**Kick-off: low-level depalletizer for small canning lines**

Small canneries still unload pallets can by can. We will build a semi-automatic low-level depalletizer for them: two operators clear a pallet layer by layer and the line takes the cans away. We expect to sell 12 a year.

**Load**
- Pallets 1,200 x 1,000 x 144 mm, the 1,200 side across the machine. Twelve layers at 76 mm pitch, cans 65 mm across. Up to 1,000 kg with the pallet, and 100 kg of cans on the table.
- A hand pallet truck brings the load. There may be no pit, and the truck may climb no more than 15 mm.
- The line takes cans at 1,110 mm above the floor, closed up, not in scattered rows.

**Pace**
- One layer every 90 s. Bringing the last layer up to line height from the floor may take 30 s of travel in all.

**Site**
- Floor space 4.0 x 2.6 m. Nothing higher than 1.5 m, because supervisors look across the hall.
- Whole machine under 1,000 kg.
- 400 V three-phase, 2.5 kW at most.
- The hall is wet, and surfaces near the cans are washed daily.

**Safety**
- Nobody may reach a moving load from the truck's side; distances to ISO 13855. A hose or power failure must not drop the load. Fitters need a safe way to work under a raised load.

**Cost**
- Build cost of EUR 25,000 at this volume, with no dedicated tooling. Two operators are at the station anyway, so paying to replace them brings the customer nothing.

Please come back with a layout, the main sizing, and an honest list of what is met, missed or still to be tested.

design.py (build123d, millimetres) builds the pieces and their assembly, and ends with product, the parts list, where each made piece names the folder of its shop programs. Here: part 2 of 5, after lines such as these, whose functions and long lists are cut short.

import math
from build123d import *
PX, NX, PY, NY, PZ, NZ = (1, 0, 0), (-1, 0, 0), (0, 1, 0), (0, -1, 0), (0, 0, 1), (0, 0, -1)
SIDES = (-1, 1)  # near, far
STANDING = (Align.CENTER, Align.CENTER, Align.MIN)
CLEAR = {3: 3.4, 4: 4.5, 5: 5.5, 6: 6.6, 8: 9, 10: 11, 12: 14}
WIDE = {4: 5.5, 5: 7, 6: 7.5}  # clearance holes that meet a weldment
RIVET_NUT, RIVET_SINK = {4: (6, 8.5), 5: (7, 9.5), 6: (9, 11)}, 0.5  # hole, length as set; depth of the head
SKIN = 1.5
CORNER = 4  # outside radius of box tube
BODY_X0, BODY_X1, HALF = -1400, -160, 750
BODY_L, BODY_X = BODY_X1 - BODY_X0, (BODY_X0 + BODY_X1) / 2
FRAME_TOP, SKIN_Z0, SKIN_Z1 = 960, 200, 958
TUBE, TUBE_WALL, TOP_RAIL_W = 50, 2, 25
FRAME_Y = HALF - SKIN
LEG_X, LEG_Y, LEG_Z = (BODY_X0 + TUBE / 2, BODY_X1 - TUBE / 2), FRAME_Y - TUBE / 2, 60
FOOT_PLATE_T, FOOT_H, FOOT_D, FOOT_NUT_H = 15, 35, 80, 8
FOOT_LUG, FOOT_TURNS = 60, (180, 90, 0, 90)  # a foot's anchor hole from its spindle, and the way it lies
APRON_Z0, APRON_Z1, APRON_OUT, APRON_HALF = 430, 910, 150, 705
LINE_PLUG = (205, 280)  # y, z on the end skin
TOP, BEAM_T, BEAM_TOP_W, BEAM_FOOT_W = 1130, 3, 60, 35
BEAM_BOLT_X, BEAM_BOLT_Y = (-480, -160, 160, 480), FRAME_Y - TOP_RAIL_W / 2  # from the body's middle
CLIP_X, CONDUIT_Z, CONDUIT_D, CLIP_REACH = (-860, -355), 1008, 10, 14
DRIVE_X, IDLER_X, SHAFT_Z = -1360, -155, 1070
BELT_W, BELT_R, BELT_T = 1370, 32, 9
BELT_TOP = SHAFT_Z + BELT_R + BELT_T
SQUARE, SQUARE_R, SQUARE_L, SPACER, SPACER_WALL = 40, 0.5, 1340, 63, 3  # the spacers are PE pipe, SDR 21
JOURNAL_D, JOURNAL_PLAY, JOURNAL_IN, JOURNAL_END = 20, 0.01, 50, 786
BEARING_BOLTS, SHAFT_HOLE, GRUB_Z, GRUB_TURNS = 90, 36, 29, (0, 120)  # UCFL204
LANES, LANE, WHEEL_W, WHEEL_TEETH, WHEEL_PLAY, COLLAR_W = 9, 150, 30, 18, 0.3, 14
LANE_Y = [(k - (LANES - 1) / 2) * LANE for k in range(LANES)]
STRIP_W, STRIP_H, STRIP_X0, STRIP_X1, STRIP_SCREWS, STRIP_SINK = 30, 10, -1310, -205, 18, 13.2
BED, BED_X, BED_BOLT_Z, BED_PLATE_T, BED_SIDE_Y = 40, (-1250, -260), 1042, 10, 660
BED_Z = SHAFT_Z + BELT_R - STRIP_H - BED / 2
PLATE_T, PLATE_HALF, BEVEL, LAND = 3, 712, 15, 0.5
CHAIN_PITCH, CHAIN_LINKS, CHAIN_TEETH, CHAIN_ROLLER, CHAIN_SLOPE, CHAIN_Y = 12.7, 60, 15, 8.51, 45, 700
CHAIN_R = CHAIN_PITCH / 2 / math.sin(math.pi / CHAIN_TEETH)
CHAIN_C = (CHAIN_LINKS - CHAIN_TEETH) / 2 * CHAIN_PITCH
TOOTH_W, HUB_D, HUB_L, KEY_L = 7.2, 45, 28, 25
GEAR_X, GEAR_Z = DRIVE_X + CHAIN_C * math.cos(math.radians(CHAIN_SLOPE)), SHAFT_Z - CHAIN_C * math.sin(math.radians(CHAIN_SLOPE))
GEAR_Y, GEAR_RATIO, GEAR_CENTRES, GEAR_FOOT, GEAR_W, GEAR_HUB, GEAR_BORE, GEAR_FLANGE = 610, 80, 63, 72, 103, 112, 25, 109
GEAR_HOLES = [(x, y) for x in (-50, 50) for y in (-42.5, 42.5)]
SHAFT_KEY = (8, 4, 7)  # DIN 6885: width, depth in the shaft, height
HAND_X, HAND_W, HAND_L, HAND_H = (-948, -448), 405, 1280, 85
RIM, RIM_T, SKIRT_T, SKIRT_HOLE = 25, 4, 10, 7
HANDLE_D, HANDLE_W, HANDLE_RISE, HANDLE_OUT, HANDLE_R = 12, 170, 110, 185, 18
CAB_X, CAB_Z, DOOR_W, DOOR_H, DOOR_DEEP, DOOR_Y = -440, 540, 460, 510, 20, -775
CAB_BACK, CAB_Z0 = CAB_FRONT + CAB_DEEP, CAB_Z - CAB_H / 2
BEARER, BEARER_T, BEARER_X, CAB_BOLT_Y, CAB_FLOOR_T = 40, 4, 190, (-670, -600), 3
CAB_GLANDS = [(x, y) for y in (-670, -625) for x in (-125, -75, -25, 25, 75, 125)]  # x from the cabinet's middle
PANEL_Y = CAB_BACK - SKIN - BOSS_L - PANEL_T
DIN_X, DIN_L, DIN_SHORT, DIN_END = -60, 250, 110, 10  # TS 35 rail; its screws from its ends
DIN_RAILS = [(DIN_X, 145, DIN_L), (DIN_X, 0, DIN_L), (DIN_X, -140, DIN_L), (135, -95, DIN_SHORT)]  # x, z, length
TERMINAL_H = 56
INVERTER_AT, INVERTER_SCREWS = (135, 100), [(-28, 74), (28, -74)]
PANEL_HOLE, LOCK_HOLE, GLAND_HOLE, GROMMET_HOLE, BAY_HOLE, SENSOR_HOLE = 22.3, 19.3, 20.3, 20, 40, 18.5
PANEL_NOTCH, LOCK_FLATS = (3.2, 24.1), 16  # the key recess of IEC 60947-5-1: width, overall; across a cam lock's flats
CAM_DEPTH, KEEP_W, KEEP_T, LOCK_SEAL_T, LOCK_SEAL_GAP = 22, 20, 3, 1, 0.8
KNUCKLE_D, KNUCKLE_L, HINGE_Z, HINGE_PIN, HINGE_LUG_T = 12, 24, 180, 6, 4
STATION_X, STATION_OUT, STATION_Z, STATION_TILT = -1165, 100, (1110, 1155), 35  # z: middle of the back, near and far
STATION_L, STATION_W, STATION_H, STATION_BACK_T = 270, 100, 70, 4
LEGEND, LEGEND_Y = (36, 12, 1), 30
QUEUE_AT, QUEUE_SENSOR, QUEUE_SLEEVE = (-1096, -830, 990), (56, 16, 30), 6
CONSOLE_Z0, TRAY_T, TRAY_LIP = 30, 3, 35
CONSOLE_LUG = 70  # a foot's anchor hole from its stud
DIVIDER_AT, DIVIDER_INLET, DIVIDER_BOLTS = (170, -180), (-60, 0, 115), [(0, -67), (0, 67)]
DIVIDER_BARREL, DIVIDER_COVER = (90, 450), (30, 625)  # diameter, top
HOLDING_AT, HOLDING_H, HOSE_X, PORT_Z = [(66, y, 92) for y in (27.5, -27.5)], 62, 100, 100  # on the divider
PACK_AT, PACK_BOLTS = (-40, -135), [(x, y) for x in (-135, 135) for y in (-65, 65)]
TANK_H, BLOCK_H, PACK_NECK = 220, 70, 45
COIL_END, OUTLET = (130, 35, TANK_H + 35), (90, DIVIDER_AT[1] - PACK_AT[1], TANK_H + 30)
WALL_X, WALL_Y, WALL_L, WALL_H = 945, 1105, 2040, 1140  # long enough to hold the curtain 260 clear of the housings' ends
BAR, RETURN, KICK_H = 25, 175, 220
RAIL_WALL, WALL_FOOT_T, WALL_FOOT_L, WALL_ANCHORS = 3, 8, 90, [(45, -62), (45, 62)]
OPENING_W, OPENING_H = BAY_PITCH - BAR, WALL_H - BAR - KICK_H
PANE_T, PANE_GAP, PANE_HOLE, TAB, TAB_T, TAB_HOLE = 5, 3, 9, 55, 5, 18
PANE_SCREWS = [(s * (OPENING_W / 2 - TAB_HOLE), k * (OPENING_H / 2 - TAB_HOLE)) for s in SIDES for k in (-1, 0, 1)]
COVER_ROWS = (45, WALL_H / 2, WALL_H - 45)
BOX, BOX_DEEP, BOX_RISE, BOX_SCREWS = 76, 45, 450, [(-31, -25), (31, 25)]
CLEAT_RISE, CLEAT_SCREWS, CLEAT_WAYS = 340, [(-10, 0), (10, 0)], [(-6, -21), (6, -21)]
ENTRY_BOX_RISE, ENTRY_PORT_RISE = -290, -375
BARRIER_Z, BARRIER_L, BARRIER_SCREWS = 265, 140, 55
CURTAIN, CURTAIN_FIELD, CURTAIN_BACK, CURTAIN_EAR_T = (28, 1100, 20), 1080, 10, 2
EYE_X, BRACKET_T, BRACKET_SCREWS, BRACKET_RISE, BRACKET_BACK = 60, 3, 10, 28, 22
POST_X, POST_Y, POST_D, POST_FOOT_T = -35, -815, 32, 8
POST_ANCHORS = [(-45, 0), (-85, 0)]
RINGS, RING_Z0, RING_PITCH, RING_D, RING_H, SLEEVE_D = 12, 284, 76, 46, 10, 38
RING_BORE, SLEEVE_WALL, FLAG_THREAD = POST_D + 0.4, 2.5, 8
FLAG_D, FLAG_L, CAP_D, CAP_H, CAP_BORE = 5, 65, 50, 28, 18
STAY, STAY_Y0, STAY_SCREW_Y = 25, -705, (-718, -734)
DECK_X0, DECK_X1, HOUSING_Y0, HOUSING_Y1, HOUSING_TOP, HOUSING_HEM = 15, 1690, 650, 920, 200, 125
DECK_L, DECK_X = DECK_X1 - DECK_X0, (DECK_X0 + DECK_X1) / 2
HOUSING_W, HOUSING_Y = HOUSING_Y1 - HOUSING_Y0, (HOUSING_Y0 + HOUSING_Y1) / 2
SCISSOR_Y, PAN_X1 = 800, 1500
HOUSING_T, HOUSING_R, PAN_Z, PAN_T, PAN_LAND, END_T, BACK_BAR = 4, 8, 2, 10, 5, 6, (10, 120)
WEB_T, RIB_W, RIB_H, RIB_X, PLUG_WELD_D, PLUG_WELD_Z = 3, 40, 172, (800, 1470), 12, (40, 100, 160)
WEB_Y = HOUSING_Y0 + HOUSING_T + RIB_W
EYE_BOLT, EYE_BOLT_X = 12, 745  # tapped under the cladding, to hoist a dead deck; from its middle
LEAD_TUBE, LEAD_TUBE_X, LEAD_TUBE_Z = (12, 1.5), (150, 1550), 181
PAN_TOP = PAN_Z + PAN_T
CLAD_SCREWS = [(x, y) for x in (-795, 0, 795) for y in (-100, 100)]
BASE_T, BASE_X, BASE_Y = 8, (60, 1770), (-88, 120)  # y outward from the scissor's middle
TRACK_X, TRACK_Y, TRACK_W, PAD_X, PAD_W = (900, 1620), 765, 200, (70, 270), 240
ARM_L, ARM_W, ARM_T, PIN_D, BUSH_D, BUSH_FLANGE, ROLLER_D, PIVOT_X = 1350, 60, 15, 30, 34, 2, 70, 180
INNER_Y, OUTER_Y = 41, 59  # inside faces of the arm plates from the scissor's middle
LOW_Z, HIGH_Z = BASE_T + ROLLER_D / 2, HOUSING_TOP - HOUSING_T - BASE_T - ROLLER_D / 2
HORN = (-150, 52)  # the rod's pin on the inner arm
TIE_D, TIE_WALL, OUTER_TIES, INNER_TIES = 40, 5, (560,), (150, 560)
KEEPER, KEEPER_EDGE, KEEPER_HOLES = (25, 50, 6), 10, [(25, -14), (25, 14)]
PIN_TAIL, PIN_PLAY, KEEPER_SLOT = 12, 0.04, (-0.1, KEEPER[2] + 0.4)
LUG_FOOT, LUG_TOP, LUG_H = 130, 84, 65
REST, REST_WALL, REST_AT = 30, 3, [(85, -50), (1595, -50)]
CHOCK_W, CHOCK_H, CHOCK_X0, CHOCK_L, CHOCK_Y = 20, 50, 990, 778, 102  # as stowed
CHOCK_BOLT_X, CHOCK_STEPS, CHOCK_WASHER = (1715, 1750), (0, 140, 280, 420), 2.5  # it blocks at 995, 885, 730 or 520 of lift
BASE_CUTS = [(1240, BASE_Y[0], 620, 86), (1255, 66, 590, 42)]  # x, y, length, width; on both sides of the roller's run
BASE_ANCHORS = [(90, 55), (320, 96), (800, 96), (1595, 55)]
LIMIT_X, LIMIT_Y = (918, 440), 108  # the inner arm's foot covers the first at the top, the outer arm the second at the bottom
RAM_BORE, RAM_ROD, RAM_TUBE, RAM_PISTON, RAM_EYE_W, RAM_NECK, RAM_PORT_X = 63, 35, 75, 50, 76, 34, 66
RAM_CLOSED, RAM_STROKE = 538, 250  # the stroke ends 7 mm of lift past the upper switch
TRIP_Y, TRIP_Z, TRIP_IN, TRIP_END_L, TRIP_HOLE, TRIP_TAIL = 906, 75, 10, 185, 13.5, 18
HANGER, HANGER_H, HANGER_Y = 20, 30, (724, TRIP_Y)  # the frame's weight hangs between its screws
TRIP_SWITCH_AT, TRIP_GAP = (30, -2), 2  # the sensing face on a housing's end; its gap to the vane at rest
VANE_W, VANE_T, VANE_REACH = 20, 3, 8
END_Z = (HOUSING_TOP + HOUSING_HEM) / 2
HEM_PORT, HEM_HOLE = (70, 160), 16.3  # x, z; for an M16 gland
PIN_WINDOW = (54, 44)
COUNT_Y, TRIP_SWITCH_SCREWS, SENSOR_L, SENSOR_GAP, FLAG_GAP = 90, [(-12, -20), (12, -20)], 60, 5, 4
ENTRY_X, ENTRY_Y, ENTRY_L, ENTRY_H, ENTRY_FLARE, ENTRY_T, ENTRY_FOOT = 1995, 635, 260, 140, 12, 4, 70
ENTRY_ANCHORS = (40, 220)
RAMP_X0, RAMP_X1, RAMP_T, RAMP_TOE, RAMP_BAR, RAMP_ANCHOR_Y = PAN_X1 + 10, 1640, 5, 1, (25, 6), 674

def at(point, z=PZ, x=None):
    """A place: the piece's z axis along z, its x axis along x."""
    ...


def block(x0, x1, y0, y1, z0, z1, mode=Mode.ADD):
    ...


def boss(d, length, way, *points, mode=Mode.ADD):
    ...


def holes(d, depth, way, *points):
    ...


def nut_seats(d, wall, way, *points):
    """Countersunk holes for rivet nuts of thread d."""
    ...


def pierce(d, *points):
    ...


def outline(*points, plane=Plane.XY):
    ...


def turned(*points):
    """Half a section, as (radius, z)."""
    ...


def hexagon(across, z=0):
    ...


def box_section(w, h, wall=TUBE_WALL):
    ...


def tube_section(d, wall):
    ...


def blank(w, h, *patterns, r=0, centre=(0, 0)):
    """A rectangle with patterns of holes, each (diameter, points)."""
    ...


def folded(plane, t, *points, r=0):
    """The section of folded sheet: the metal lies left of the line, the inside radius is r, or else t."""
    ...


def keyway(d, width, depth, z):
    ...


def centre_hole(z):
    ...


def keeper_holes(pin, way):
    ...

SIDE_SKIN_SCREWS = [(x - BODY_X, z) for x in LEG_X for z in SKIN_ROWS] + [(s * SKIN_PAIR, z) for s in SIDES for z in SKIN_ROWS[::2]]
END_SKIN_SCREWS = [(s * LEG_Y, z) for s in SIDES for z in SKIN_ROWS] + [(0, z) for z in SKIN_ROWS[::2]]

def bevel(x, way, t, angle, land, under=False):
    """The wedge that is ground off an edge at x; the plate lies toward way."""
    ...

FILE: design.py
def wall_rail(eye):
    with BuildPart() as rail:  # x points up
        extrude(box_section(BAR, BAR, RAIL_WALL), WALL_L / 2, both=True)
        if eye:
            nut_seats(5, RAIL_WALL, NX, *[(BAR / 2, 0, WALL_X - EYE_X + s * BRACKET_SCREWS) for s in SIDES])
    return rail.part


def make_near_wall_rail():
    return wall_rail(False)


def make_far_wall_rail():
    return wall_rail(True)


def make_wall_sill():
    with BuildPart() as sill:
        extrude(box_section(BAR, BAR), WALL_L / 2 - BAR, both=True)
    return sill.part


def make_mullion():
    with BuildPart() as mullion:
        extrude(box_section(BAR, BAR), OPENING_H)
    return mullion.part


def make_return_rail():
    with BuildPart() as rail:
        extrude(box_section(BAR, BAR), RETURN - BAR)
    return rail.part


def make_wall_foot():
    with BuildPart() as foot:
        extrude(blank(WALL_FOOT_L, RETURN, (CLEAR[12], WALL_ANCHORS), r=CORNER, centre=(WALL_FOOT_L / 2, 0)), WALL_FOOT_T)
    return foot.part


def make_kick_panel():
    with BuildPart() as panel:
        extrude(blank(WALL_L, KICK_H - 2), SKIN)
    return panel.part


COVER_SCREWS = [(s * (RETURN - BAR) / 2, z - WALL_H / 2) for s in SIDES for z in COVER_ROWS]
FITTING_SCREWS = [(x, rise + y) for rise, screws in ((BOX_RISE, BOX_SCREWS), (CLEAT_RISE, CLEAT_SCREWS)) for x, y in screws]
ENTRY_BOX_SCREWS = [(x, ENTRY_BOX_RISE + y) for x, y in BOX_SCREWS]


def make_return_cover():
    with BuildPart() as cover:
        extrude(blank(RETURN, WALL_H - 2, (WIDE[5], COVER_SCREWS), (CLEAR[5], ENTRY_BOX_SCREWS), (GROMMET_HOLE, [(0, ENTRY_PORT_RISE)]), r=3), SKIN)
    return cover.part


def make_box_cover():
    with BuildPart() as cover:  # a junction box and a cable cleat are screwed on behind it
        extrude(blank(RETURN, WALL_H - 2, (WIDE[5], COVER_SCREWS), (CLEAR[5], FITTING_SCREWS), r=3), SKIN)
    return cover.part


def make_corner_tab():
    with BuildPart() as tab:
        extrude(outline((0, 0), (TAB, 0), (TAB, 6), (6, TAB), (0, TAB)), TAB_T)
        holes(5, TAB_T, PZ, (TAB_HOLE, TAB_HOLE, 0))
    return tab.part


def make_side_tab():
    with BuildPart() as tab:
        extrude(outline((0, -35), (30, -12), (30, 12), (0, 35)), TAB_T)
        holes(5, TAB_T, PZ, (TAB_HOLE, 0, 0))
    return tab.part


def make_pane():
    with BuildPart() as pane:  # wide holes let it grow
        extrude(blank(OPENING_W - 2 * PANE_GAP, OPENING_H - 2 * PANE_GAP, (PANE_HOLE, PANE_SCREWS), r=6), PANE_T)
    return pane.part


def make_sensor_bracket():
    with BuildPart() as bracket:  # the sensor looks along -y
        extrude(folded(Plane.YZ, BRACKET_T, (-BRACKET_BACK, BRACKET_RISE + 17), (-BRACKET_BACK, 0), (10, 0)), 19, both=True)
        holes(CLEAR[5], BRACKET_T, PZ, *[(s * BRACKET_SCREWS, 0, 0) for s in SIDES])
        holes(SENSOR_HOLE, BRACKET_T, PY, (0, -BRACKET_BACK, BRACKET_RISE))
    return bracket.part


# ---- Flag post: a pin for each layer, counted by a sensor on the deck


def make_flag_post():
    with BuildPart() as post:
        extrude(tube_section(POST_D, TUBE_WALL), TOP + CAP_BORE - 3 - POST_FOOT_T)
    return post.part


def make_post_foot():
    with BuildPart() as foot:
        extrude(blank(136, 60, (CLEAR[12], POST_ANCHORS), (CLEAR[8], [(0, 0)]), r=8, centre=(-38, 0)), POST_FOOT_T)  # the small hole drains the post
    return foot.part


def make_flag_ring():
    with BuildPart() as ring:
        Cylinder(RING_D / 2, RING_H)
        Hole(RING_BORE / 2)
        chamfer(ring.edges().filter_by(GeomType.CIRCLE), 0.5)
        holes(FLAG_D, RING_D, PY, (0, -RING_D / 2, 0))
    return ring.part


def make_flag_pin():
    with BuildPart() as pin:
        Cylinder(FLAG_D / 2, FLAG_L, align=STANDING)
        chamfer(pin.edges().filter_by(GeomType.CIRCLE), 0.5)
    return pin.part


def make_ring_sleeve():
    with BuildPart() as sleeve:
        extrude(tube_section(SLEEVE_D, SLEEVE_WALL), RING_PITCH - RING_H)
    return sleeve.part


def make_post_cap():
    r, bore = CAP_D / 2, RING_BORE / 2
    with BuildPart() as cap:
        revolve(turned((0, CAP_BORE), (bore, CAP_BORE), (bore, 0.5), (bore + 0.5, 0), (r, 0), (r, CAP_H - 2), (r - 2, CAP_H), (0, CAP_H)), Axis.Z)
    return cap.part


def make_post_stay():
    with BuildPart() as stay:  # x points up
        extrude(blank(STAY, STAY), STAY_Y0 - POST_Y - CAP_D / 2)
        holes(CLEAR[6], STAY, NX, *[(STAY / 2, 0, STAY_Y0 - y) for y in STAY_SCREW_Y])
    return stay.part


# ---- Lift


def make_lift_base():
    limits = [(x + s * BRACKET_SCREWS, LIMIT_Y) for x in LIMIT_X for s in SIDES]
    chock = [(x, y) for x in CHOCK_BOLT_X for y in (0, CHOCK_Y)]
    with BuildPart() as base:  # y points outward; the near one lies the other way up
        extrude(blank(BASE_X[1] - BASE_X[0], BASE_Y[1] - BASE_Y[0], (CLEAR[12], BASE_ANCHORS), (5, limits), (10, chock), r=10, centre=(sum(BASE_X) / 2, sum(BASE_Y) / 2)), BASE_T)
        extrude(blank(620, 130, r=30, centre=(590, 5)), BASE_T, mode=Mode.SUBTRACT)
        for x, y, *size in BASE_CUTS:
            extrude(blank(*size, r=20, centre=(x, y)), BASE_T, mode=Mode.SUBTRACT)
    return base.part


def lug_outline():
    foot = -ROLLER_D / 2
    return outline((-LUG_FOOT / 2, foot), (LUG_FOOT / 2, foot), (LUG_TOP / 2, foot + LUG_H), (-LUG_TOP / 2, foot + LUG_H))


def make_base_lug():
    with BuildPart() as lug:
        extrude(lug_outline(), ARM_T)
        holes(BUSH_D, ARM_T, PZ, (0, 0, 0))
        chamfer(lug.edges().filter_by(GeomType.CIRCLE).group_by(Axis.Z)[-1], 0.5)
    return lug.part


def make_deck_lug():
    with BuildPart() as lug:
        extrude(lug_outline(), ARM_T)
        holes(PIN_D, ARM_T, PZ, (0, 0, 0))
        chamfer(lug.edges().filter_by(GeomType.CIRCLE).group_by(Axis.Z)[-1], 0.5)
        holes(6, ARM_T, PZ, *[(*p, 0) for p in KEEPER_HOLES])
    return lug.part


OUTER_PINS = [((-ARM_L / 2, 0), 1), ((0, 0), 1), ((ARM_L / 2, 0), -1)]  # place, and the side that its keeper lies on
INNER_PINS = [(HORN, -1), ((ARM_L / 2, 0), -1)]
INNER_BUSHES = [(-ARM_L / 2, 0), (0, 0)]


def make_outer_arm_plate():
    with BuildPart() as arm:
        with BuildSketch():
            SlotCenterToCenter(ARM_L, ARM_W)
            pierce(PIN_D, *[pin for pin, _ in OUTER_PINS])
        extrude(amount=ARM_T)
        chamfer([e for e in arm.edges().filter_by(GeomType.CIRCLE).group_by(Axis.Z)[-1] if e.is_closed], 0.5)
        holes(6, ARM_T, PZ, *[(*p, 0) for pin, way in OUTER_PINS for p in keeper_holes(pin, way)])
    return arm.part


def make_inner_arm_plate():
    x, crest = HORN[0], HORN[1] + ARM_W / 2
    with BuildPart() as arm:
        with BuildSketch():
            SlotCenterToCenter(ARM_L, ARM_W)
            Polygon((x - 190, ARM_W / 2), (x + 260, ARM_W / 2), (x + 25, crest), (x - 42, crest - 5), align=None)
            pierce(PIN_D, *[pin for pin, _ in INNER_PINS])
            pierce(BUSH_D, *INNER_BUSHES)
        extrude(amount=ARM_T)
        chamfer([e for e in arm.edges().filter_by(GeomType.CIRCLE).group_by(Axis.Z)[-1] if e.is_closed], 0.5)
        holes(6, ARM_T, PZ, *[(*p, 0) for pin, way in INNER_PINS for p in keeper_holes(pin, way)])
    return arm.part


def make_outer_tie():
    with BuildPart() as tie:
        extrude(tube_section(TIE_D, TIE_WALL), OUTER_Y, both=True)
    return tie.part


def make_inner_tie():
    with BuildPart() as tie:
        extrude(tube_section(TIE_D, TIE_WALL), INNER_Y, both=True)
    return tie.part


def arm_pin(half, *ends):
    with BuildPart() as pin:
        boss(PIN_D - PIN_PLAY, 2 * half + PIN_TAIL * len(ends), NZ, (0, 0, half + PIN_TAIL))
        chamfer(pin.edges().filter_by(GeomType.CIRCLE), 1)
        centre_hole(half + PIN_TAIL)
        for s in ends:
            block(KEEPER_EDGE, PIN_D, -PIN_D, PIN_D, *[s * (half + z) for z in KEEPER_SLOT], Mode.SUBTRACT)
    return pin.part


def make_long_pin():
    return arm_pin(OUTER_Y + ARM_T, *SIDES)


def make_short_pin():
    return arm_pin(INNER_Y + ARM_T, 1)


def make_keeper():
    with BuildPart() as keeper:
        extrude(blank(*KEEPER[:2], (CLEAR[6], KEEPER_HOLES), r=2, centre=(KEEPER_EDGE + KEEPER[0] / 2, 0)), KEEPER[2])
    return keeper.part


def arm_roller(gap):
    with BuildPart() as roller:
        Cylinder(ROLLER_D / 2, 2 * (gap - BUSH_FLANGE - 1))
        Hole(BUSH_D / 2)
        chamfer(roller.edges().filter_by(GeomType.CIRCLE), 0.5)
    return roller.part


def make_base_roller():
    return arm_roller(INNER_Y)


def make_deck_roller():
    return arm_roller(OUTER_Y)


def make_rest_post():
    with BuildPart() as post:
        extrude(box_section(REST, REST, REST_WALL), HIGH_Z - LOW_Z + ROLLER_D)
    return post.part


def make_pan():
    with BuildPart() as pan:
        extrude(blank(PAN_X1 - DECK_X0, 2 * (WEB_Y + WEB_T + PAN_LAND)), PAN_T)
    return pan.part


def make_pallet_stop():
    with BuildPart() as bar:  # it also ties the two housings together
        extrude(blank(*BACK_BAR), WEB_Y + WEB_T, both=True)
    return bar.part


def make_torsion_web():
    top = HOUSING_TOP - HOUSING_T
    with BuildPart() as web:  # with the housing and the pan it closes a box, which clamps the pan's edge and takes the twist to the pallet stop
        extrude(blank(DECK_L, top - PAN_TOP, (PLUG_WELD_D, [(x, z) for x in RIB_X for z in PLUG_WELD_Z]), centre=(DECK_X, (top + PAN_TOP) / 2)), WEB_T / 2, both=True)
        for x0, x1 in (PAD_X, TRACK_X):
            block(x0 - 0.5, x1 + 0.5, top - BASE_T, top, -WEB_T, WEB_T, Mode.SUBTRACT)
    return web.part


def make_torsion_rib():
    with BuildPart() as rib:
        extrude(blank(RIB_W, RIB_H), HOUSING_T / 2, both=True)
    return rib.part


def make_lead_tube():
    with BuildPart() as tube:
        extrude(tube_section(*LEAD_TUBE), LEAD_TUBE_X[1] - LEAD_TUBE_X[0])
    return tube.part


def make_service_chock():
    with BuildPart() as chock:  # x points up; it is pushed in from the entry up to the roller, and bolted down outside the deck's end
        extrude(blank(CHOCK_H, CHOCK_W), CHOCK_L)
        holes(CLEAR[10], CHOCK_H, NX, *[(CHOCK_H / 2, 0, x - CHOCK_X0 - step) for x in CHOCK_BOLT_X for step in CHOCK_STEPS])
    return chock.part


def make_scissor_housing():
    half = HOUSING_W / 2
    with BuildPart() as housing:  # y points outward
        extrude(folded(Plane.YZ, HOUSING_T, (half, HOUSING_HEM - HOUSING_TOP), (half, 0), (-half, 0), (-half, PAN_TOP - HOUSING_TOP), r=HOUSING_R), DECK_L / 2, both=True)
        holes(4, HOUSING_T, NZ, *[(*p, 0) for p in CLAD_SCREWS])
        holes(HEM_HOLE, HOUSING_T, NY, *[(s * (DECK_X - HEM_PORT[0]), half, HEM_PORT[1] - HOUSING_TOP) for s in SIDES])
        with BuildSketch(Plane((0, half, HIGH_Z - HOUSING_TOP), PX, NY)):  # the deck's pin and its keeper's bolts go in here
            with Locations(*[(s * (DECK_X - PIVOT_X) + KEEPER_EDGE, 0) for s in SIDES]):
                RectangleRounded(*PIN_WINDOW, 8)
        extrude(amount=HOUSING_T, mode=Mode.SUBTRACT)
        holes(CLEAR[EYE_BOLT], HOUSING_T, NZ, *[(s * EYE_BOLT_X, 0, 0) for s in SIDES])
    return housing.part


def make_housing_cladding():
    half = HOUSING_W / 2
    with BuildPart() as sheet:
        extrude(folded(Plane.YZ, SKIN, (half - HOUSING_R - HOUSING_T, SKIN), (-half - SKIN, SKIN), (-half - SKIN, PAN_TOP + 8 - HOUSING_TOP)), DECK_L / 2 - 18, both=True)
        holes(WIDE[4], SKIN, PZ, *[(*p, 0) for p in CLAD_SCREWS])
    return sheet.part


def housing_end(*patterns):
    screws = [(TRIP_SWITCH_AT[0] + x, TRIP_SWITCH_AT[1] + y) for x, y in TRIP_SWITCH_SCREWS]
    with BuildPart() as plate:  # x points outward
        extrude(blank(HOUSING_W, HOUSING_TOP - HOUSING_HEM, (4, screws), *patterns, r=HOUSING_R + HOUSING_T), END_T)
    return plate.part


def make_housing_end():
    return housing_end()


def make_near_sensor_end():
    return housing_end((SENSOR_HOLE, [(COUNT_Y, 0)]))


def make_roller_track():
    with BuildPart() as track:
        extrude(blank(TRACK_X[1] - TRACK_X[0], TRACK_W, (EYE_BOLT, [(DECK_X + EYE_BOLT_X - sum(TRACK_X) / 2, HOUSING_Y - TRACK_Y)]), r=5), BASE_T)
    return track.part


def make_lug_pad():
    with BuildPart() as pad:
        extrude(blank(PAD_X[1] - PAD_X[0], PAD_W, (EYE_BOLT, [(DECK_X - EYE_BOLT_X - sum(PAD_X) / 2, 0)]), r=5), BASE_T)
    return pad.part


def make_trip_hanger():
    with BuildPart() as hanger:
        extrude(blank(HANGER, HANGER, (8, [(0, 0)])), HANGER_H)
    return hanger.part


def make_trip_bar():
    with BuildPart() as bar:
        extrude(box_section(BAR, BAR), DECK_L / 2 - TRIP_IN + TRIP_TAIL, both=True)
        holes(TRIP_HOLE, BAR, NX, *[(BAR / 2, 0, s * (DECK_L / 2 - TRIP_IN)) for s in SIDES])
    return bar.part


def make_trip_end():
    with BuildPart() as bar:  # x points up; it runs inward from the long bar, and wide holes let the frame tilt
        extrude(box_section(BAR, BAR), TRIP_END_L)
        holes(TRIP_HOLE, BAR, NX, (BAR / 2, 0, TRIP_Y - BAR / 2 - HANGER_Y[0]))
    return bar.part


def make_trip_vane():
    back, top = BAR / 2 + VANE_T, END_Z + TRIP_SWITCH_AT[1] + TRIP_GAP + VANE_T - TRIP_Z
    with BuildPart() as vane:  # it hangs over its switch and keeps it on; a lifted, bent or missing frame turns it off
        extrude(folded(Plane.XZ, VANE_T, (back, 2 * CORNER), (back, top), (-VANE_REACH, top)), VANE_W / 2, both=True)
    return vane.part


def make_entry_guide():
    with BuildPart() as guide:  # y points outward
        extrude(folded(Plane.YZ, ENTRY_T, (0, ENTRY_H), (0, 0), (ENTRY_FOOT, 0)), ENTRY_L / 2, both=True)
        holes(CLEAR[12], ENTRY_T, PZ, *[(x - ENTRY_L / 2, ENTRY_FOOT - 28, 0) for x in ENTRY_ANCHORS])
    return guide.part


def make_entry_ramp():
    with BuildPart() as ramp:  # it carries a loaded pallet truck's fork rollers from the floor to the pan
        extrude(blank(RAMP_X1 - RAMP_X0, 2 * ENTRY_Y - 4, centre=((RAMP_X0 - RAMP_X1) / 2, 0)), RAMP_T)
        extrude(bevel(0, -1, RAMP_T, BEVEL, RAMP_TOE), ENTRY_Y, both=True, mode=Mode.SUBTRACT)
    return ramp.part


def make_ramp_bar():
    wide, high = RAMP_BAR
    with BuildPart() as bar:
        extrude(blank(wide, high), RAMP_ANCHOR_Y + 16, both=True)
        holes(CLEAR[8], high, NY, *[(0, high / 2, s * RAMP_ANCHOR_Y) for s in SIDES])
    return bar.part


def make_sprocket_spacer():
    with BuildPart() as spacer:
        extrude(tube_section(SPACER, SPACER_WALL), (LANE - WHEEL_W - WHEEL_PLAY) / 2, both=True)
    return spacer.part


# ---- Bought: fasteners

BUTTON_HEAD = {3: (5.7, 1.65, 2), 4: (7.6, 2.2, 2.5), 5: (9.5, 2.75, 3), 6: (10.5, 3.3, 4)}  # ISO 7380: across, high, key
HEX = {6: (10, 4, 5.2), 8: (13, 5.3, 6.8), 10: (16, 6.4, 8.4)}  # ISO 4017 and 4032: across flats, head, nut
LOCK_NUT_H = {6: 7, 8: 9.2, 10: 11.4}  # with the nylon insert


def button_screw(d, length):
    across, high, key = BUTTON_HEAD[d]
    with BuildPart() as screw:
        revolve(turned((0, -length), (0.38 * d, -length), (d / 2, 0.12 * d - length), (d / 2, 0), (across / 2, 0), (across / 2, 0.15 * high), (0.45 * across, 0.4 * high), (0.2 * across, high), (0, high)), Axis.Z)
        extrude(hexagon(key, high), -0.55 * high, mode=Mode.SUBTRACT)
    return screw.part


def hex_bolt(d, length):
    with BuildPart() as bolt:
        boss(d, length, NZ, (0, 0, 0))
        chamfer(bolt.edges().group_by(Axis.Z)[0], 0.6)
        extrude(hexagon(HEX[d][0]), HEX[d][1])
    return bolt.part


def make_chock_bolt():
    plain = hex_bolt(10, 60)
    with BuildPart() as bolt:
        boss(28, CHOCK_WASHER, PZ, (0, 0, 0))
        with Locations((0, 0, CHOCK_WASHER)):
            add(plain)
    return bolt.part


def hex_nut(d, across, high):
    with BuildPart() as nut:
        extrude(hexagon(across), high)
        Hole(d / 2)
    return nut.part


def lock_nut(d):
    across, _, high = HEX[d]
    with BuildPart() as nut:
        extrude(hexagon(across), high)
        boss(0.94 * across, LOCK_NUT_H[d], PZ, (0, 0, 0))
        chamfer(nut.edges().group_by(Axis.Z)[-1], 0.07 * across)
        Hole(d / 2)
    return nut.part


def rivet_nut(d):
    r, length = RIVET_NUT[d][0] / 2, RIVET_NUT[d][1]
    neck = d + 0.5 - length
    with BuildPart() as nut:  # without the collar that setting folds behind the wall
        revolve(turned((d / 2, -length), (r - 0.4, -length), (r, 0.4 - length), (r, -RIVET_SINK), (r + RIVET_SINK, 0), (d / 2 + 0.3, 0), (d / 2 + 0.3, neck), (d / 2, neck)), Axis.Z)
    return nut.part


def flange_bolt(d, length):
    with BuildPart() as bolt:
        revolve(turned((0, -length), (d / 2 - 0.6, -length), (d / 2, 0.6 - length), (d / 2, 0), (d + 1, 0), (d + 1, 1.2), (0, 0.6 * d)), Axis.Z)
        extrude(hexagon(HEX[d][0]), d)
    return bolt.part


def make_strip_screw():
    with BuildPart() as screw:
        revolve(turned((0, -20), (2, -20), (2.5, -19.5), (2.5, -3.1), (5.6, 0), (0, 0)), Axis.Z)
        extrude(hexagon(3), -2.2, mode=Mode.SUBTRACT)
    return screw.part


def washer_screw(d, length, washer=1.2):
    plain = button_screw(d, length + washer)
    with BuildPart() as screw:
        boss(3 * d, washer, PZ, (0, 0, 0))
        with Locations((0, 0, washer)):
            add(plain)
    return screw.part


def set_screw(d, length):
    with BuildPart() as screw:
        boss(d, length, NZ, (0, 0, 0))
        chamfer(screw.edges().group_by(Axis.Z)[0], 0.6)
        extrude(hexagon(d / 2), -d / 2, mode=Mode.SUBTRACT)
    return screw.part


def make_shoulder_screw():
    with BuildPart() as screw:
        revolve(turned((0, -63), (4, -63), (4, -50), (5, -50), (5, 0), (8, 0), (8, 7), (0, 7)), Axis.Z)
        extrude(hexagon(5, 7), -4, mode=Mode.SUBTRACT)
    return screw.part


def make_earth_stud():
    with BuildPart() as stud:
        boss(6, 16, PZ, (0, 0, 0))
        boss(12, 3, PZ, (0, 0, 0))
        extrude(hexagon(10, 3), 5)
        block(0, 22, -3, 3, 1, 6)  # ring terminal
    return stud.part


def make_hinge_pin():
    with BuildPart() as pin:
        Cylinder(HINGE_PIN / 2, 45, align=STANDING)  # without the ridges, 6.25 across, that grip the fixed knuckle
        chamfer(pin.edges().filter_by(GeomType.CIRCLE), 0.5)
    return pin.part


def parallel_key(d, width, depth, high):
    with BuildPart() as key:
        extrude(keyway(d, width, depth, 0), high)
    return key.part


def anchor_lug(reach, d):
    extrude(blank(reach + 3 * d, 3 * d, (CLEAR[d], [(reach, 0)]), r=d, centre=(reach / 2, 0)), 4)


def make_levelling_foot():
    with BuildPart() as foot:
        revolve(turned((0, 0), (FOOT_D / 2, 0), (FOOT_D / 2, 5), (18, 14), (15, 18), (7, 18), (7, FOOT_H), (8, FOOT_H), (8, FOOT_H + 80), (0, FOOT_H + 80)), Axis.Z)
        extrude(hexagon(24, FOOT_H), -9)
        anchor_lug(FOOT_LUG, 12)
    return foot.part


def make_console_foot():
    with BuildPart() as foot:
        revolve(turned((0, 0), (17, 0), (20, CONSOLE_Z0), (3, CONSOLE_Z0), (3, CONSOLE_Z0 + 10), (0, CONSOLE_Z0 + 10)), Axis.Z)
        anchor_lug(CONSOLE_LUG, 8)
    return foot.part


# ---- Bought: belt and drive


def make_bearing_housing():
    with BuildPart() as housing:
        with BuildSketch():
            Circle(30)
            with Locations((-BEARING_BOLTS / 2, 0), (BEARING_BOLTS / 2, 0)):
                Circle(11.5)
            make_hull()
            pierce(12, (-BEARING_BOLTS / 2, 0), (BEARING_BOLTS / 2, 0))
        extrude(amount=12)
        revolve(turned((0, 12), (28, 12), (27.5, 25.5), (21, 25.5), (21, 22.5), (0, 22.5)), Axis.Z)
        boss(5, 36, (0.6, -0.8, 0), (0, 0, 19))  # grease nipple
        holes(28.3, 26, PZ, (0, 0, 0))
        holes(50, 4, PZ, (0, 0, 0))
    return housing.part


def make_bearing_ring():
    with BuildPart() as ring:
        boss(28.2, 31, PZ, (0, 0, 2.3))
        Hole(JOURNAL_D / 2)
        chamfer(ring.edges().filter_by(GeomType.CIRCLE), 0.6)
        with Locations(*[Pos(0, 0, GRUB_Z) * Rot(0, 0, turn) * at((0, 0, 0), PX) for turn in GRUB_TURNS]):
            Cylinder(3, JOURNAL_D, align=STANDING, mode=Mode.SUBTRACT)
    return ring.part


def make_belt():
    span = IDLER_X - DRIVE_X
    with BuildPart() as belt:
        with BuildSketch():
            SlotCenterToCenter(span, 2 * (BELT_R + BELT_T))
            SlotCenterToCenter(span, 2 * BELT_R, mode=Mode.SUBTRACT)
            for s in SIDES:
                with Locations((s * span / 2, 0)):
                    with PolarLocations(BELT_R + BELT_T, 8, 20 - s * 90, 160):
                        Rectangle(2, 1.2, mode=Mode.SUBTRACT)  # the hinges open round the sprockets
        extrude(amount=BELT_W / 2, both=True)
        with BuildSketch(*[Plane.XY.offset(y) for y in LANE_Y]):
            with Locations((-span / 2, 0), (span / 2, 0)):
                Circle(BELT_R + 4.2)
        extrude(amount=4.5, both=True, mode=Mode.SUBTRACT)  # the teeth's pockets
    return belt.part


def make_belt_sprocket():
    with BuildPart() as wheel:
        Cylinder(BELT_R, WHEEL_W)
        with BuildSketch():
            with PolarLocations(BELT_R, WHEEL_TEETH):
                Polygon((-1, -3), (4, -1), (4, 1), (-1, 3), align=None)
        extrude(amount=4, both=True)
        extrude(blank(SQUARE + 0.2, SQUARE + 0.2, r=SQUARE_R), WHEEL_W, both=True, mode=Mode.SUBTRACT)
    return wheel.part


def make_shaft_collar():
    with BuildPart() as collar:
        Cylinder(BELT_R - 1, COLLAR_W)
        extrude(blank(SQUARE, SQUARE, r=SQUARE_R), COLLAR_W, both=True, mode=Mode.SUBTRACT)
        block(0, BELT_R, -1, 1, -COLLAR_W, COLLAR_W, Mode.SUBTRACT)
    return collar.part


def chain_sprocket(bore):
    key, key_top = SHAFT_KEY[0], bore / 2 + 3.3
    with BuildPart() as sprocket:
        with BuildSketch():
            Circle(33.1)
            with PolarLocations(CHAIN_R, CHAIN_TEETH):
                Circle(0.505 * CHAIN_ROLLER, mode=Mode.SUBTRACT)
                Polygon((-1.5, -4), (4, -6), (4, 6), (-1.5, 4), align=None, mode=Mode.SUBTRACT)
        extrude(amount=TOOTH_W / 2, both=True)
        boss(HUB_D, HUB_L, PZ, (0, 0, -TOOTH_W / 2))
        Hole(bore / 2)
        block(0, key_top, -key / 2, key / 2, -HUB_L, HUB_L, Mode.SUBTRACT)
        holes(6, HUB_D, PY, (0, 0, HUB_L / 2 + 2))
    return sprocket.part


def make_chain():
    run, turn = CHAIN_C / CHAIN_PITCH, 360 / CHAIN_TEETH
    half = [Vector(k * CHAIN_PITCH, CHAIN_R) if k < run else Vector(CHAIN_C, 0) + Vector(0, CHAIN_R).rotate(Axis.Z, (run - k) * turn) for k in range(CHAIN_LINKS // 2)]
    pins = half + [Vector(CHAIN_C, 0) - p for p in half]
    with BuildPart() as chain:
        with BuildSketch(Plane.XY.offset(3.9), Plane.XY.offset(-7.2)):
            with Locations((CHAIN_C / 2, 0)):  # the link plates as two bands
                SlotCenterToCenter(CHAIN_C, 2 * CHAIN_R + 11.8)
                SlotCenterToCenter(CHAIN_C, 2 * CHAIN_R - 11.8, mode=Mode.SUBTRACT)
        extrude(amount=3.3)
        with Locations(*pins):
            Cylinder(CHAIN_ROLLER / 2, 7.8)
            Cylinder(2.2, 17)
    return chain.part


def make_reducer_case():
    with BuildPart() as case:
        Box(2 * GEAR_FOOT, GEAR_W, 2 * GEAR_FOOT)
        block(-GEAR_FOOT, GEAR_FOOT, -GEAR_W / 2, GEAR_W / 2, 0, 102)
        fillet(case.edges().filter_by(Axis.Y), 10)
        for s in SIDES:
            with BuildSketch(Plane.XZ.offset(s * GEAR_W / 2)):
                with Locations((0, 22)):
                    RectangleRounded(124, 140, 8)
                Circle(47, mode=Mode.SUBTRACT)
            extrude(amount=-s * 14, mode=Mode.SUBTRACT)
        boss(66, GEAR_FLANGE, PX, (0, 0, GEAR_CENTRES))
        boss(105, 10, NX, (GEAR_FLANGE, 0, GEAR_CENTRES))
        holes(40.1, GEAR_HUB, PY, (0, -GEAR_HUB / 2, 0))
        holes(100, 26, PY, (0, -13, 0))
        holes(32, GEAR_FLANGE + 45, NX, (GEAR_FLANGE, 0, GEAR_CENTRES))
        holes(8, 18, PZ, *[(x, y, -GEAR_FOOT) for x, y in GEAR_HOLES])
    return case.part


def make_worm_wheel():
    with BuildPart() as wheel:
        Cylinder(20, GEAR_HUB)
        Cylinder(48.5, 25)
        Hole(GEAR_BORE / 2)
        block(0, 15.8, -4, 4, -GEAR_HUB, GEAR_HUB, Mode.SUBTRACT)
    return wheel.part


def iec_motor(flange, across, length, box_top, shaft):
    """Flange on z = 0, body along +z, terminal box toward +y."""
    with BuildPart() as motor:
        Cylinder(flange / 2, 40, align=STANDING)
        with BuildSketch(Plane.XY.offset(36)):
            Circle(0.44 * across)
            with PolarLocations(0.45 * across, 24):
                Rectangle(0.1 * across, 3)
        extrude(amount=length - 0.4 * across - 36)
        boss(across + 2, 0.4 * across, NZ, (0, 0, length))  # fan cowl
        fillet(motor.edges().group_by(Axis.Z)[-1], 8)
        block(-47, 47, 0.3 * across, box_top, 48, 142)
        if shaft:
            holes(shaft + 0.1, length - 20, PZ, (0, 0, 0))
            holes(0.5 * across + 0.6, 82, PZ, (0, 0, 54))
    return motor.part


def make_belt_motor_rotor():
    with BuildPart() as rotor:
        boss(14, GEAR_FLANGE + 190, PZ, (0, 0, -GEAR_FLANGE))
        boss(69, 80, PZ, (0, 0, 55))
        boss(28, 70, PZ, (0, 0, -GEAR_FLANGE - 35))  # worm
    return rotor.part


# ---- Bought: hydraulics


def ram_eye(x, way):
    """A cross tube: its bushes bear on the pin close to the arm plates."""
    boss(2 * PIN_D, RAM_EYE_W, PY, (x, -RAM_EYE_W / 2, 0))
    block(x, x + way * RAM_NECK, -24, 24, -24, 24)
    holes(BUSH_D, RAM_EYE_W, PY, (x, -RAM_EYE_W / 2, 0))


def make_cylinder_barrel():
    front, floor = RAM_CLOSED - RAM_NECK - 12, RAM_NECK + 28
    gland = front - floor - RAM_PISTON - RAM_STROKE  # with its stop tube
    with BuildPart() as barrel:
        boss(RAM_TUBE, front - RAM_NECK, PX, (RAM_NECK, 0, 0))
        chamfer(barrel.edges().filter_by(GeomType.CIRCLE), 2)
        boss(24.7, RAM_TUBE / 2 + 10, PZ, (RAM_PORT_X, 0, 0), (front - gland, 0, 0))  # oil port; breather
        holes(16.7, 12, NZ, (RAM_PORT_X, 0, RAM_TUBE / 2 + 10))  # G3/8
        holes(6, RAM_TUBE, PZ, (RAM_PORT_X, 0, 0))
        holes(RAM_BORE, front - gland - floor, PX, (floor, 0, 0))
        holes(RAM_ROD + 0.1, gland, NX, (front, 0, 0))
        ram_eye(0, 1)
    return barrel.part


def make_cylinder_rod():
    tail = RAM_NECK + 28
    with BuildPart() as rod:
        boss(RAM_BORE - 0.1, RAM_PISTON, PX, (tail, 0, 0))
        boss(RAM_ROD - 0.02, RAM_CLOSED - RAM_NECK - tail, PX, (tail, 0, 0))
        ram_eye(RAM_CLOSED, -1)
    return rod.part


def make_burst_valve():
    with BuildPart() as elbow:
        boss(16.7, 11, NZ, (0, 0, 0))
        extrude(hexagon(22), 23)
        boss(17, 42, NX, (0, 0, 13))
    return elbow.part


def flanged_bush(length):
    r, out, end = PIN_D / 2, BUSH_D / 2, BUSH_FLANGE - length
    with BuildPart() as bush:
        revolve(turned((r, end), (out - 0.4, end), (out, end + 1), (out, 0), (21, 0), (21, BUSH_FLANGE), (r + 1, BUSH_FLANGE), (r, 1)), Axis.Z)
    return bush.part


def make_power_pack():
    motor = iec_motor(140, 174, 283, 134, 0)
    with BuildPart() as pack:
        extrude(blank(300, 170, (WIDE[6], PACK_BOLTS), r=8), 4)
        extrude(blank(236, 180, r=15), TANK_H)
        boss(40, 30, PZ, (-90, -55, TANK_H))  # filler and breather
        block(-10, 10, -98, -85, 70, 190)  # level glass
        extrude(blank(130, 130, r=5), TANK_H + BLOCK_H)  # valve block
        boss(110, PACK_NECK, PZ, (0, 0, TANK_H + BLOCK_H))  # coupling housing
        boss(38, COIL_END[0], NX, COIL_END)  # lowering valve and its coil
        boss(22, OUTLET[0], NX, OUTLET)  # G3/8
        boss(22, 100, NY, (-30, 0, TANK_H + 35))  # relief valve
        boss(50, 90, NY, (25, 0, TANK_H + 38))  # gauge
        with Locations(Pos(0, 0, TANK_H + BLOCK_H + PACK_NECK) * Rot(0, 0, -90)):
            add(motor)
    return pack.part


def make_flow_divider():
    port, top = PORT_Z - CONSOLE_Z0 - TRAY_T, HOLDING_AT[0][2]
    with BuildPart() as divider:  # two sealed pistons on one rod give each cylinder the same oil, up and down
        extrude(blank(DIVIDER_BARREL[0] + 4, 156, (WIDE[6], DIVIDER_BOLTS), r=6), 4)
        boss(*DIVIDER_BARREL, PZ, (0, 0, 0))  # without the pipes from its chambers to the manifold
        boss(*DIVIDER_COVER, PZ, (0, 0, 0))  # over the rod's free end
        boss(22, DIVIDER_INLET[2] - port, NZ, DIVIDER_INLET)  # G3/8
        block(DIVIDER_INLET[0], 0, -11, 11, port, top)
        block(30, HOSE_X - 15, -46, 46, 2 * port - top, top)  # valve manifold
        boss(16.7, 15, NX, *[(HOSE_X, y, port) for _, y, _ in HOLDING_AT])  # G3/8
        holes(19, 30, NZ, *HOLDING_AT)  # 3/4-16 UNF
    return divider.part

def make_holding_valve():
    with BuildPart() as valve:
        boss(19, 12, NZ, (0, 0, 0))
        boss(12.7, 28, NZ, (0, 0, 0))
        extrude(hexagon(24), 8)
        boss(36, 44, PZ, (0, 0, 8))  # coil
        boss(18, HOLDING_H, PZ, (0, 0, 0))
    return valve.part


# ---- Bought: electrics


def panel_key():
    block(0.1 - PANEL_NOTCH[0] / 2, PANEL_NOTCH[0] / 2 - 0.1, 0, PANEL_NOTCH[1] - PANEL_HOLE / 2 - 0.2, 0.2 - SKIN, 0)


def operator(*head):
    """A control for a 22.3 panel hole; head is its outline above the panel, as (radius, z)."""
    with BuildPart() as control:
        revolve(turned((0, -13), (11, -13), (11, 0), *head), Axis.Z)
        panel_key()
    return control.part


def make_push_button():
    return operator((14.75, 0), (14.75, 10), (13.75, 11), (11.5, 11), (11.5, 9), (11, 9), (11, 11.5), (0, 12))


def make_selector():
    with BuildPart() as selector:
        add(operator((15, 0), (15, 8), (14, 9), (10, 9), (10, 12), (0, 12)))
        extrude(blank(24, 9, r=3), 25)
    return selector.part


def make_legend_plate():
    with BuildPart() as plate:
        extrude(blank(*LEGEND[:2], r=1), LEGEND[2])
    return plate.part


def make_console_key():
    with BuildPart() as key:
        extrude(tube_section(28, 9), 2.5)
        block(10, 72, -5, 5, 0, 2.5)
    return key.part


def make_stop_button():
    with BuildPart() as stop:
        add(operator((14.75, 0), (14.75, 11), (9, 11), (9, 20), (20, 20), (20, 39), (0, 39)))
        fillet(stop.edges().group_by(Axis.Z)[-1], 9.5)
    return stop.part


def make_lamp():
    return operator((14.5, 0), (14.5, 8), (12, 14), (0, 16))


def make_key_switch():
    with BuildPart() as switch:
        add(operator((15, 0), (15, 9), (11, 11), (11, 14), (0, 14)))
        extrude(blank(32, 44, r=3, centre=(0, 6)), 1)  # legend plate
        block(-1, 1, -5, 5, 8, 14, Mode.SUBTRACT)
    return switch.part


def contact_block(w, h, deep):
    with BuildPart() as contacts:
        boss(29, 12, NZ, (0, 0, 0))
        block(-w / 2, w / 2, -h / 2, h / 2, -12, -deep)
        holes(22, 12, NZ, (0, 0, 0))
    return contacts.part


def make_isolator_plate():
    with BuildPart() as plate:
        extrude(blank(74, 78, r=6), 12)
        boss(22, 13, NZ, (0, 0, 0))
        panel_key()
    return plate.part


def make_isolator_knob():
    with BuildPart() as knob:
        Cylinder(30, 14, align=STANDING)
        extrude(blank(58, 13, r=5), 30)
    return knob.part


def make_lock_barrel():
    with BuildPart() as barrel:
        revolve(turned((6.05, -20), (9.5, -20), (9.5, LOCK_SEAL_GAP), (14, LOCK_SEAL_GAP), (12, 4), (6.05, 4)), Axis.Z)
        for s in SIDES:
            block(s * LOCK_FLATS / 2, s * LOCK_HOLE, -10, 10, -20, 0, Mode.SUBTRACT)
    return barrel.part


def make_lock_seal():
    with BuildPart() as seal:
        extrude(tube_section(27, 4), LOCK_SEAL_T)
    return seal.part


def make_lock_plug():
    with BuildPart() as plug:
        boss(12, CAM_DEPTH + 4, NZ, (0, 0, 4))
        block(-1, 1, -4, 4, -6, 4, Mode.SUBTRACT)
    return plug.part


def make_lock_cam():
    with BuildPart() as cam:
        extrude(outline((-4, 0), (4, 0), (9, -3), (9, -4), (-9, -4), (-9, -3), plane=Plane.YZ.offset(9)), 54, dir=NX)  # its ramps draw the door onto the gasket
        extrude(outline((-45, 0), (-40, 0), (-45, -3), plane=Plane.XZ), 9, both=True, mode=Mode.SUBTRACT)
    return cam.part


def din_rail(length):
    with BuildPart() as rail:
        half = [(12.5, 1), (12.5, 7.5), (17.5, 7.5), (17.5, 6.5), (13.5, 6.5), (13.5, 0)]
        extrude(outline(*half, *[(-y, z) for y, z in half[::-1]], plane=Plane.YZ), length / 2, both=True)
        holes(5.2, 1, PZ, *[(s * (length / 2 - DIN_END), 0, 0) for s in SIDES])
    return rail.part


def rail_device(w, h, deep, poles):
    """Switchgear that clips on a TS 35 rail, with a row of screw terminals above and below."""
    with BuildPart() as device:
        block(-w / 2, w / 2, -h / 2, h / 2, 3.5, deep - 18)
        block(-w / 2, w / 2, -h / 4, h / 4, 3.5, deep)
        block(-w, w, -17.5, 17.5, 0, 7.5, Mode.SUBTRACT)
        holes(min(6, 0.6 * w / poles), 5, NZ, *[((k + 0.5) * w / poles - w / 2, s * (h / 2 - 6), deep - 18) for k in range(poles) for s in SIDES])
    return device.part


def make_inverter():
    with BuildPart() as inverter:
        extrude(blank(72, 162, (5, INVERTER_SCREWS), r=3), 3)
        block(-36, 36, -66, 66, 3, 128)
        with Locations((0, 0, 22)):
            with GridLocations(9, 0, 7, 1):
                Box(6, 132, 32, mode=Mode.SUBTRACT)  # heat sink
        block(-24, 24, 25, 50, 126, 128, Mode.SUBTRACT)
        boss(20, 6, PZ, (0, 0, 128))
    return inverter.part


def gland(d, bore):
    r = d / 2
    with BuildPart() as fitting:
        revolve(turned((0, -9), (r, -9), (r, 8), (r + 2, 8), (r + 2, 21), (r - 1, 27), (0, 27)), Axis.Z)
        extrude(hexagon(d + 5), 6.5)
        Hole(bore / 2)
    return fitting.part


def grommet(t, hole=GROMMET_HOLE, wall=2.5):
    r = hole / 2
    with BuildPart() as ring:
        revolve(turned((r - wall, 2), (r + wall, 2), (r + wall, 0), (r, 0), (r, -t), (r + 1.5, -t), (r, -t - 2), (r - wall, -t - 2)), Axis.Z)
    return ring.part


def make_conduit_clip():
    with BuildPart() as clip:
        boss(CONDUIT_D + 4, 14, PX, (-7, -CLIP_REACH, CONDUIT_D / 2 + 2))
        block(-7, 7, -CLIP_REACH, 6, 0, 3)
        holes(CONDUIT_D + 0.4, 14, PX, (-7, -CLIP_REACH, CONDUIT_D / 2 + 2))
        holes(CLEAR[3], 3, PZ, (0, 0, 0))
    return clip.part


def make_line_plug():
    with BuildPart() as plug:
        boss(20, 10, NZ, (0, 0, 0))
        boss(42, 42, PZ, (0, 0, 0))
        boss(20, 60, PY, (0, 0, 26))
    return plug.part


def make_pendant():
    with BuildPart() as pendant:
        extrude(blank(88, 54, r=8), -170)
        boss(22, 22, PZ, (0, 0, 0))
        boss(28, 35, NY, (0, 0, -75), (0, 0, -125))
    return pendant.part


def make_queue_sensor():
    long, thick, high = QUEUE_SENSOR
    with BuildPart() as sensor:  # it hangs plumb on its lead until it is set up at the line
        block(0, long, -thick / 2, thick / 2, -high / 2, high / 2)
        fillet(sensor.edges().filter_by(Axis.Y), 4)
        holes(10, 1, NX, (long, 0, 0))
        boss(6, QUEUE_SLEEVE, NX, (0, 0, 0))
    return sensor.part


def make_barrel_sensor():
    with BuildPart() as sensor:
        boss(18, SENSOR_L, NZ, (0, 0, 0))
        chamfer(sensor.edges().filter_by(GeomType.CIRCLE), 1)
    return sensor.part


def make_trip_switch():
    with BuildPart() as switch:
        extrude(blank(36, 28, (CLEAR[4], TRIP_SWITCH_SCREWS), r=2, centre=(0, -14)), -12)  # it senses upward
    return switch.part


def make_light_barrier():
    with BuildPart() as bar:
        extrude(blank(20, BARRIER_L, (5, [(0, -BARRIER_SCREWS), (0, BARRIER_SCREWS)]), r=3), 20)
        block(-5, 5, -42, 42, 19, 20, Mode.SUBTRACT)
    return bar.part


def make_light_curtain():
    wide, long, thick = CURTAIN
    with BuildPart() as curtain:  # it looks along -x
        block(CURTAIN_BACK, CURTAIN_BACK + wide, -long / 2, long / 2, 0, thick)
        block(CURTAIN_BACK, CURTAIN_BACK + 1, -CURTAIN_FIELD / 2, CURTAIN_FIELD / 2, thick / 2 - 4, thick / 2 + 4, Mode.SUBTRACT)
        for z in COVER_ROWS:
            ear = (0, z - WALL_H / 2)
            extrude(blank(2 * CURTAIN_BACK, 30, (CLEAR[5], [ear]), centre=ear), CURTAIN_EAR_T)
    return curtain.part


def make_junction_box():
    with BuildPart() as box:
        extrude(blank(BOX, BOX, r=6), -BOX_DEEP)
        holes(5, 12, NZ, *[(*p, 0) for p in BOX_SCREWS])
    return box.part


def make_cable_cleat():
    with BuildPart() as cleat:
        extrude(blank(36, 16, r=2), -28)
        holes(5, 12, NZ, *[(*p, 0) for p in CLEAT_SCREWS])
        holes(4.2, 16, PY, *[(x, -8, z) for x, z in CLEAT_WAYS])
    return cleat.part


def make_mains_plug():
    with BuildPart() as plug:  # IEC 60309
        revolve(turned((0, 0), (14, 0), (16, 25), (27, 45), (30, 50), (30, 95), (28, 95), (28, 132), (25, 132), (25, 96), (0, 96)), Axis.Z)
        with Locations((0, 0, 96)):
            with PolarLocations(13.2, 5):
                Cylinder(2.5, 35, align=STANDING)
    return plug.part


# ---- Places


def side_y(s):
    return (0, s, 0)


def laid_over(s, t):
    """Turns a plate of thickness t over for the near side."""
    return Pos(0, 0, t / 2) * Rot(90 - 90 * s, 0, 0) * Pos(0, 0, -t / 2)


SHAFT_X = (DRIVE_X, IDLER_X)
CORNERS = [(x, s * LEG_Y) for x in LEG_X for s in SIDES]
SKINS = [at((BODY_X, -FRAME_Y, 0), NY), at((BODY_X, FRAME_Y, 0), PY, NX), at((BODY_X0, 0, 0), NX, NY), at((BODY_X1, 0, 0), PX)]  # near, far, end, bay
SKIN_NUTS = [skin * Pos(*p) for skin, screws in zip(SKINS, [SIDE_SKIN_SCREWS] * 2 + [END_SKIN_SCREWS] * 2) for p in screws]
BEAM_NUTS = [Pos(BODY_X + x, s * BEAM_BOLT_Y, FRAME_TOP) for s in SIDES for x in BEAM_BOLT_X]
STRIP_NUTS = [Pos(BED_X[1] + s * STRIP_SCREWS / 2, y, BED_Z + BED / 2) for y in LANE_Y for s in SIDES]
APRON = Pos(BODY_X1 + SKIN, 0, APRON_Z0)
BEARINGS = [at((x, s * HALF, SHAFT_Z), side_y(s), PZ) for s in SIDES for x in SHAFT_X]
CHAIN = at((DRIVE_X, CHAIN_Y, SHAFT_Z), PY) * Rot(0, 0, CHAIN_SLOPE)
UPPER_SPROCKET = CHAIN * Rot(0, 0, 90)
OUTPUT = CHAIN * Pos(CHAIN_C, 0, GEAR_Y - CHAIN_Y) * Rot(0, 0, 90 - 180 / CHAIN_TEETH)
LOWER_SPROCKET = OUTPUT * Pos(0, 0, CHAIN_Y - GEAR_Y) * Rot(180, 0, 0)
BELT_MOTOR = at((GEAR_X + GEAR_FLANGE, GEAR_Y, GEAR_Z + GEAR_CENTRES), PX, PZ)
HAND_SIDES = [Pos(x, 0, BELT_TOP) * Rot(0, 0, turn) for x in HAND_X for turn in (0, 180)]
LONG_RIMS = [side * at((-HAND_W / 2, 0, HAND_H), PY) for side in HAND_SIDES]
SHORT_RIMS = [side * at((0, -HAND_L / 2, HAND_H), NX) for side in HAND_SIDES]
SKIRT = Pos(RIM_T + SKIRT_T / 2, (HAND_H + RIM_T) / 2, 0)
HANDLE_FEET = [side * at((s * HANDLE_W / 2, HAND_L / 2, HAND_H - RIM / 2), PY) for side in HAND_SIDES for s in SIDES]
CABINET = Pos(CAB_X, CAB_BACK, CAB_Z)
PANEL = at((CAB_X, PANEL_Y, CAB_Z), NY)
DOOR = at((CAB_X, DOOR_Y, CAB_Z), NY)
GLANDS = [at((CAB_X + x, y, CAB_Z0 - CAB_FLOOR_T), NZ) for x, y in CAB_GLANDS]
# Switchgear: x on the rail, row, width, height, depth, poles
GEAR = {"Main breaker": (-80, 0, 54, 85, 75, 3), "Pump breaker": (-28, 0, 45, 90, 85, 3), "Pump contactor": (20, 0, 45, 77, 90, 5), "Control supply": (76, 0, 55, 90, 105, 4),
        "Controller": (-47, 1, 120, 90, 80, 16), "Safety relay": (37, 1, 45, 100, 118, 8), "Belt contactor": (84, 1, 45, 77, 90, 5), "Terminal row": (0, 2, 210, TERMINAL_H, 62, 34),
        "Line contactor": (-15, 3, 45, 77, 90, 5), "Valve relay": (25, 3, 16, 80, 70, 3)}
GEAR_AT = {name: PANEL * Pos(*DIN_RAILS[row][:2]) * Pos(x, 0) for name, (x, row, *_) in GEAR.items()}
STATIONS = [Pos(STATION_X, 0, 0) * Rot(0, 0, turn) * Pos(0, -HALF, 0) for turn in (0, 180)]
BACKS = [side * Pos(0, -STATION_OUT, z) * Rot(STATION_TILT, 0, 0) for side, z in zip(STATIONS, STATION_Z)]
FACES = [back * Pos(0, 0, STATION_H) for back in BACKS]
STATION_GLANDS = [face * at((STATION_L / 2, 20, -28), PX) for face in FACES]
CLIPS = [at((x, s * HALF, CONDUIT_Z + CLIP_REACH), side_y(s), (-s, 0, 0)) for s in SIDES for x in CLIP_X]
PLUG = SKINS[2] * Pos(-LINE_PLUG[0], LINE_PLUG[1], SKIN)
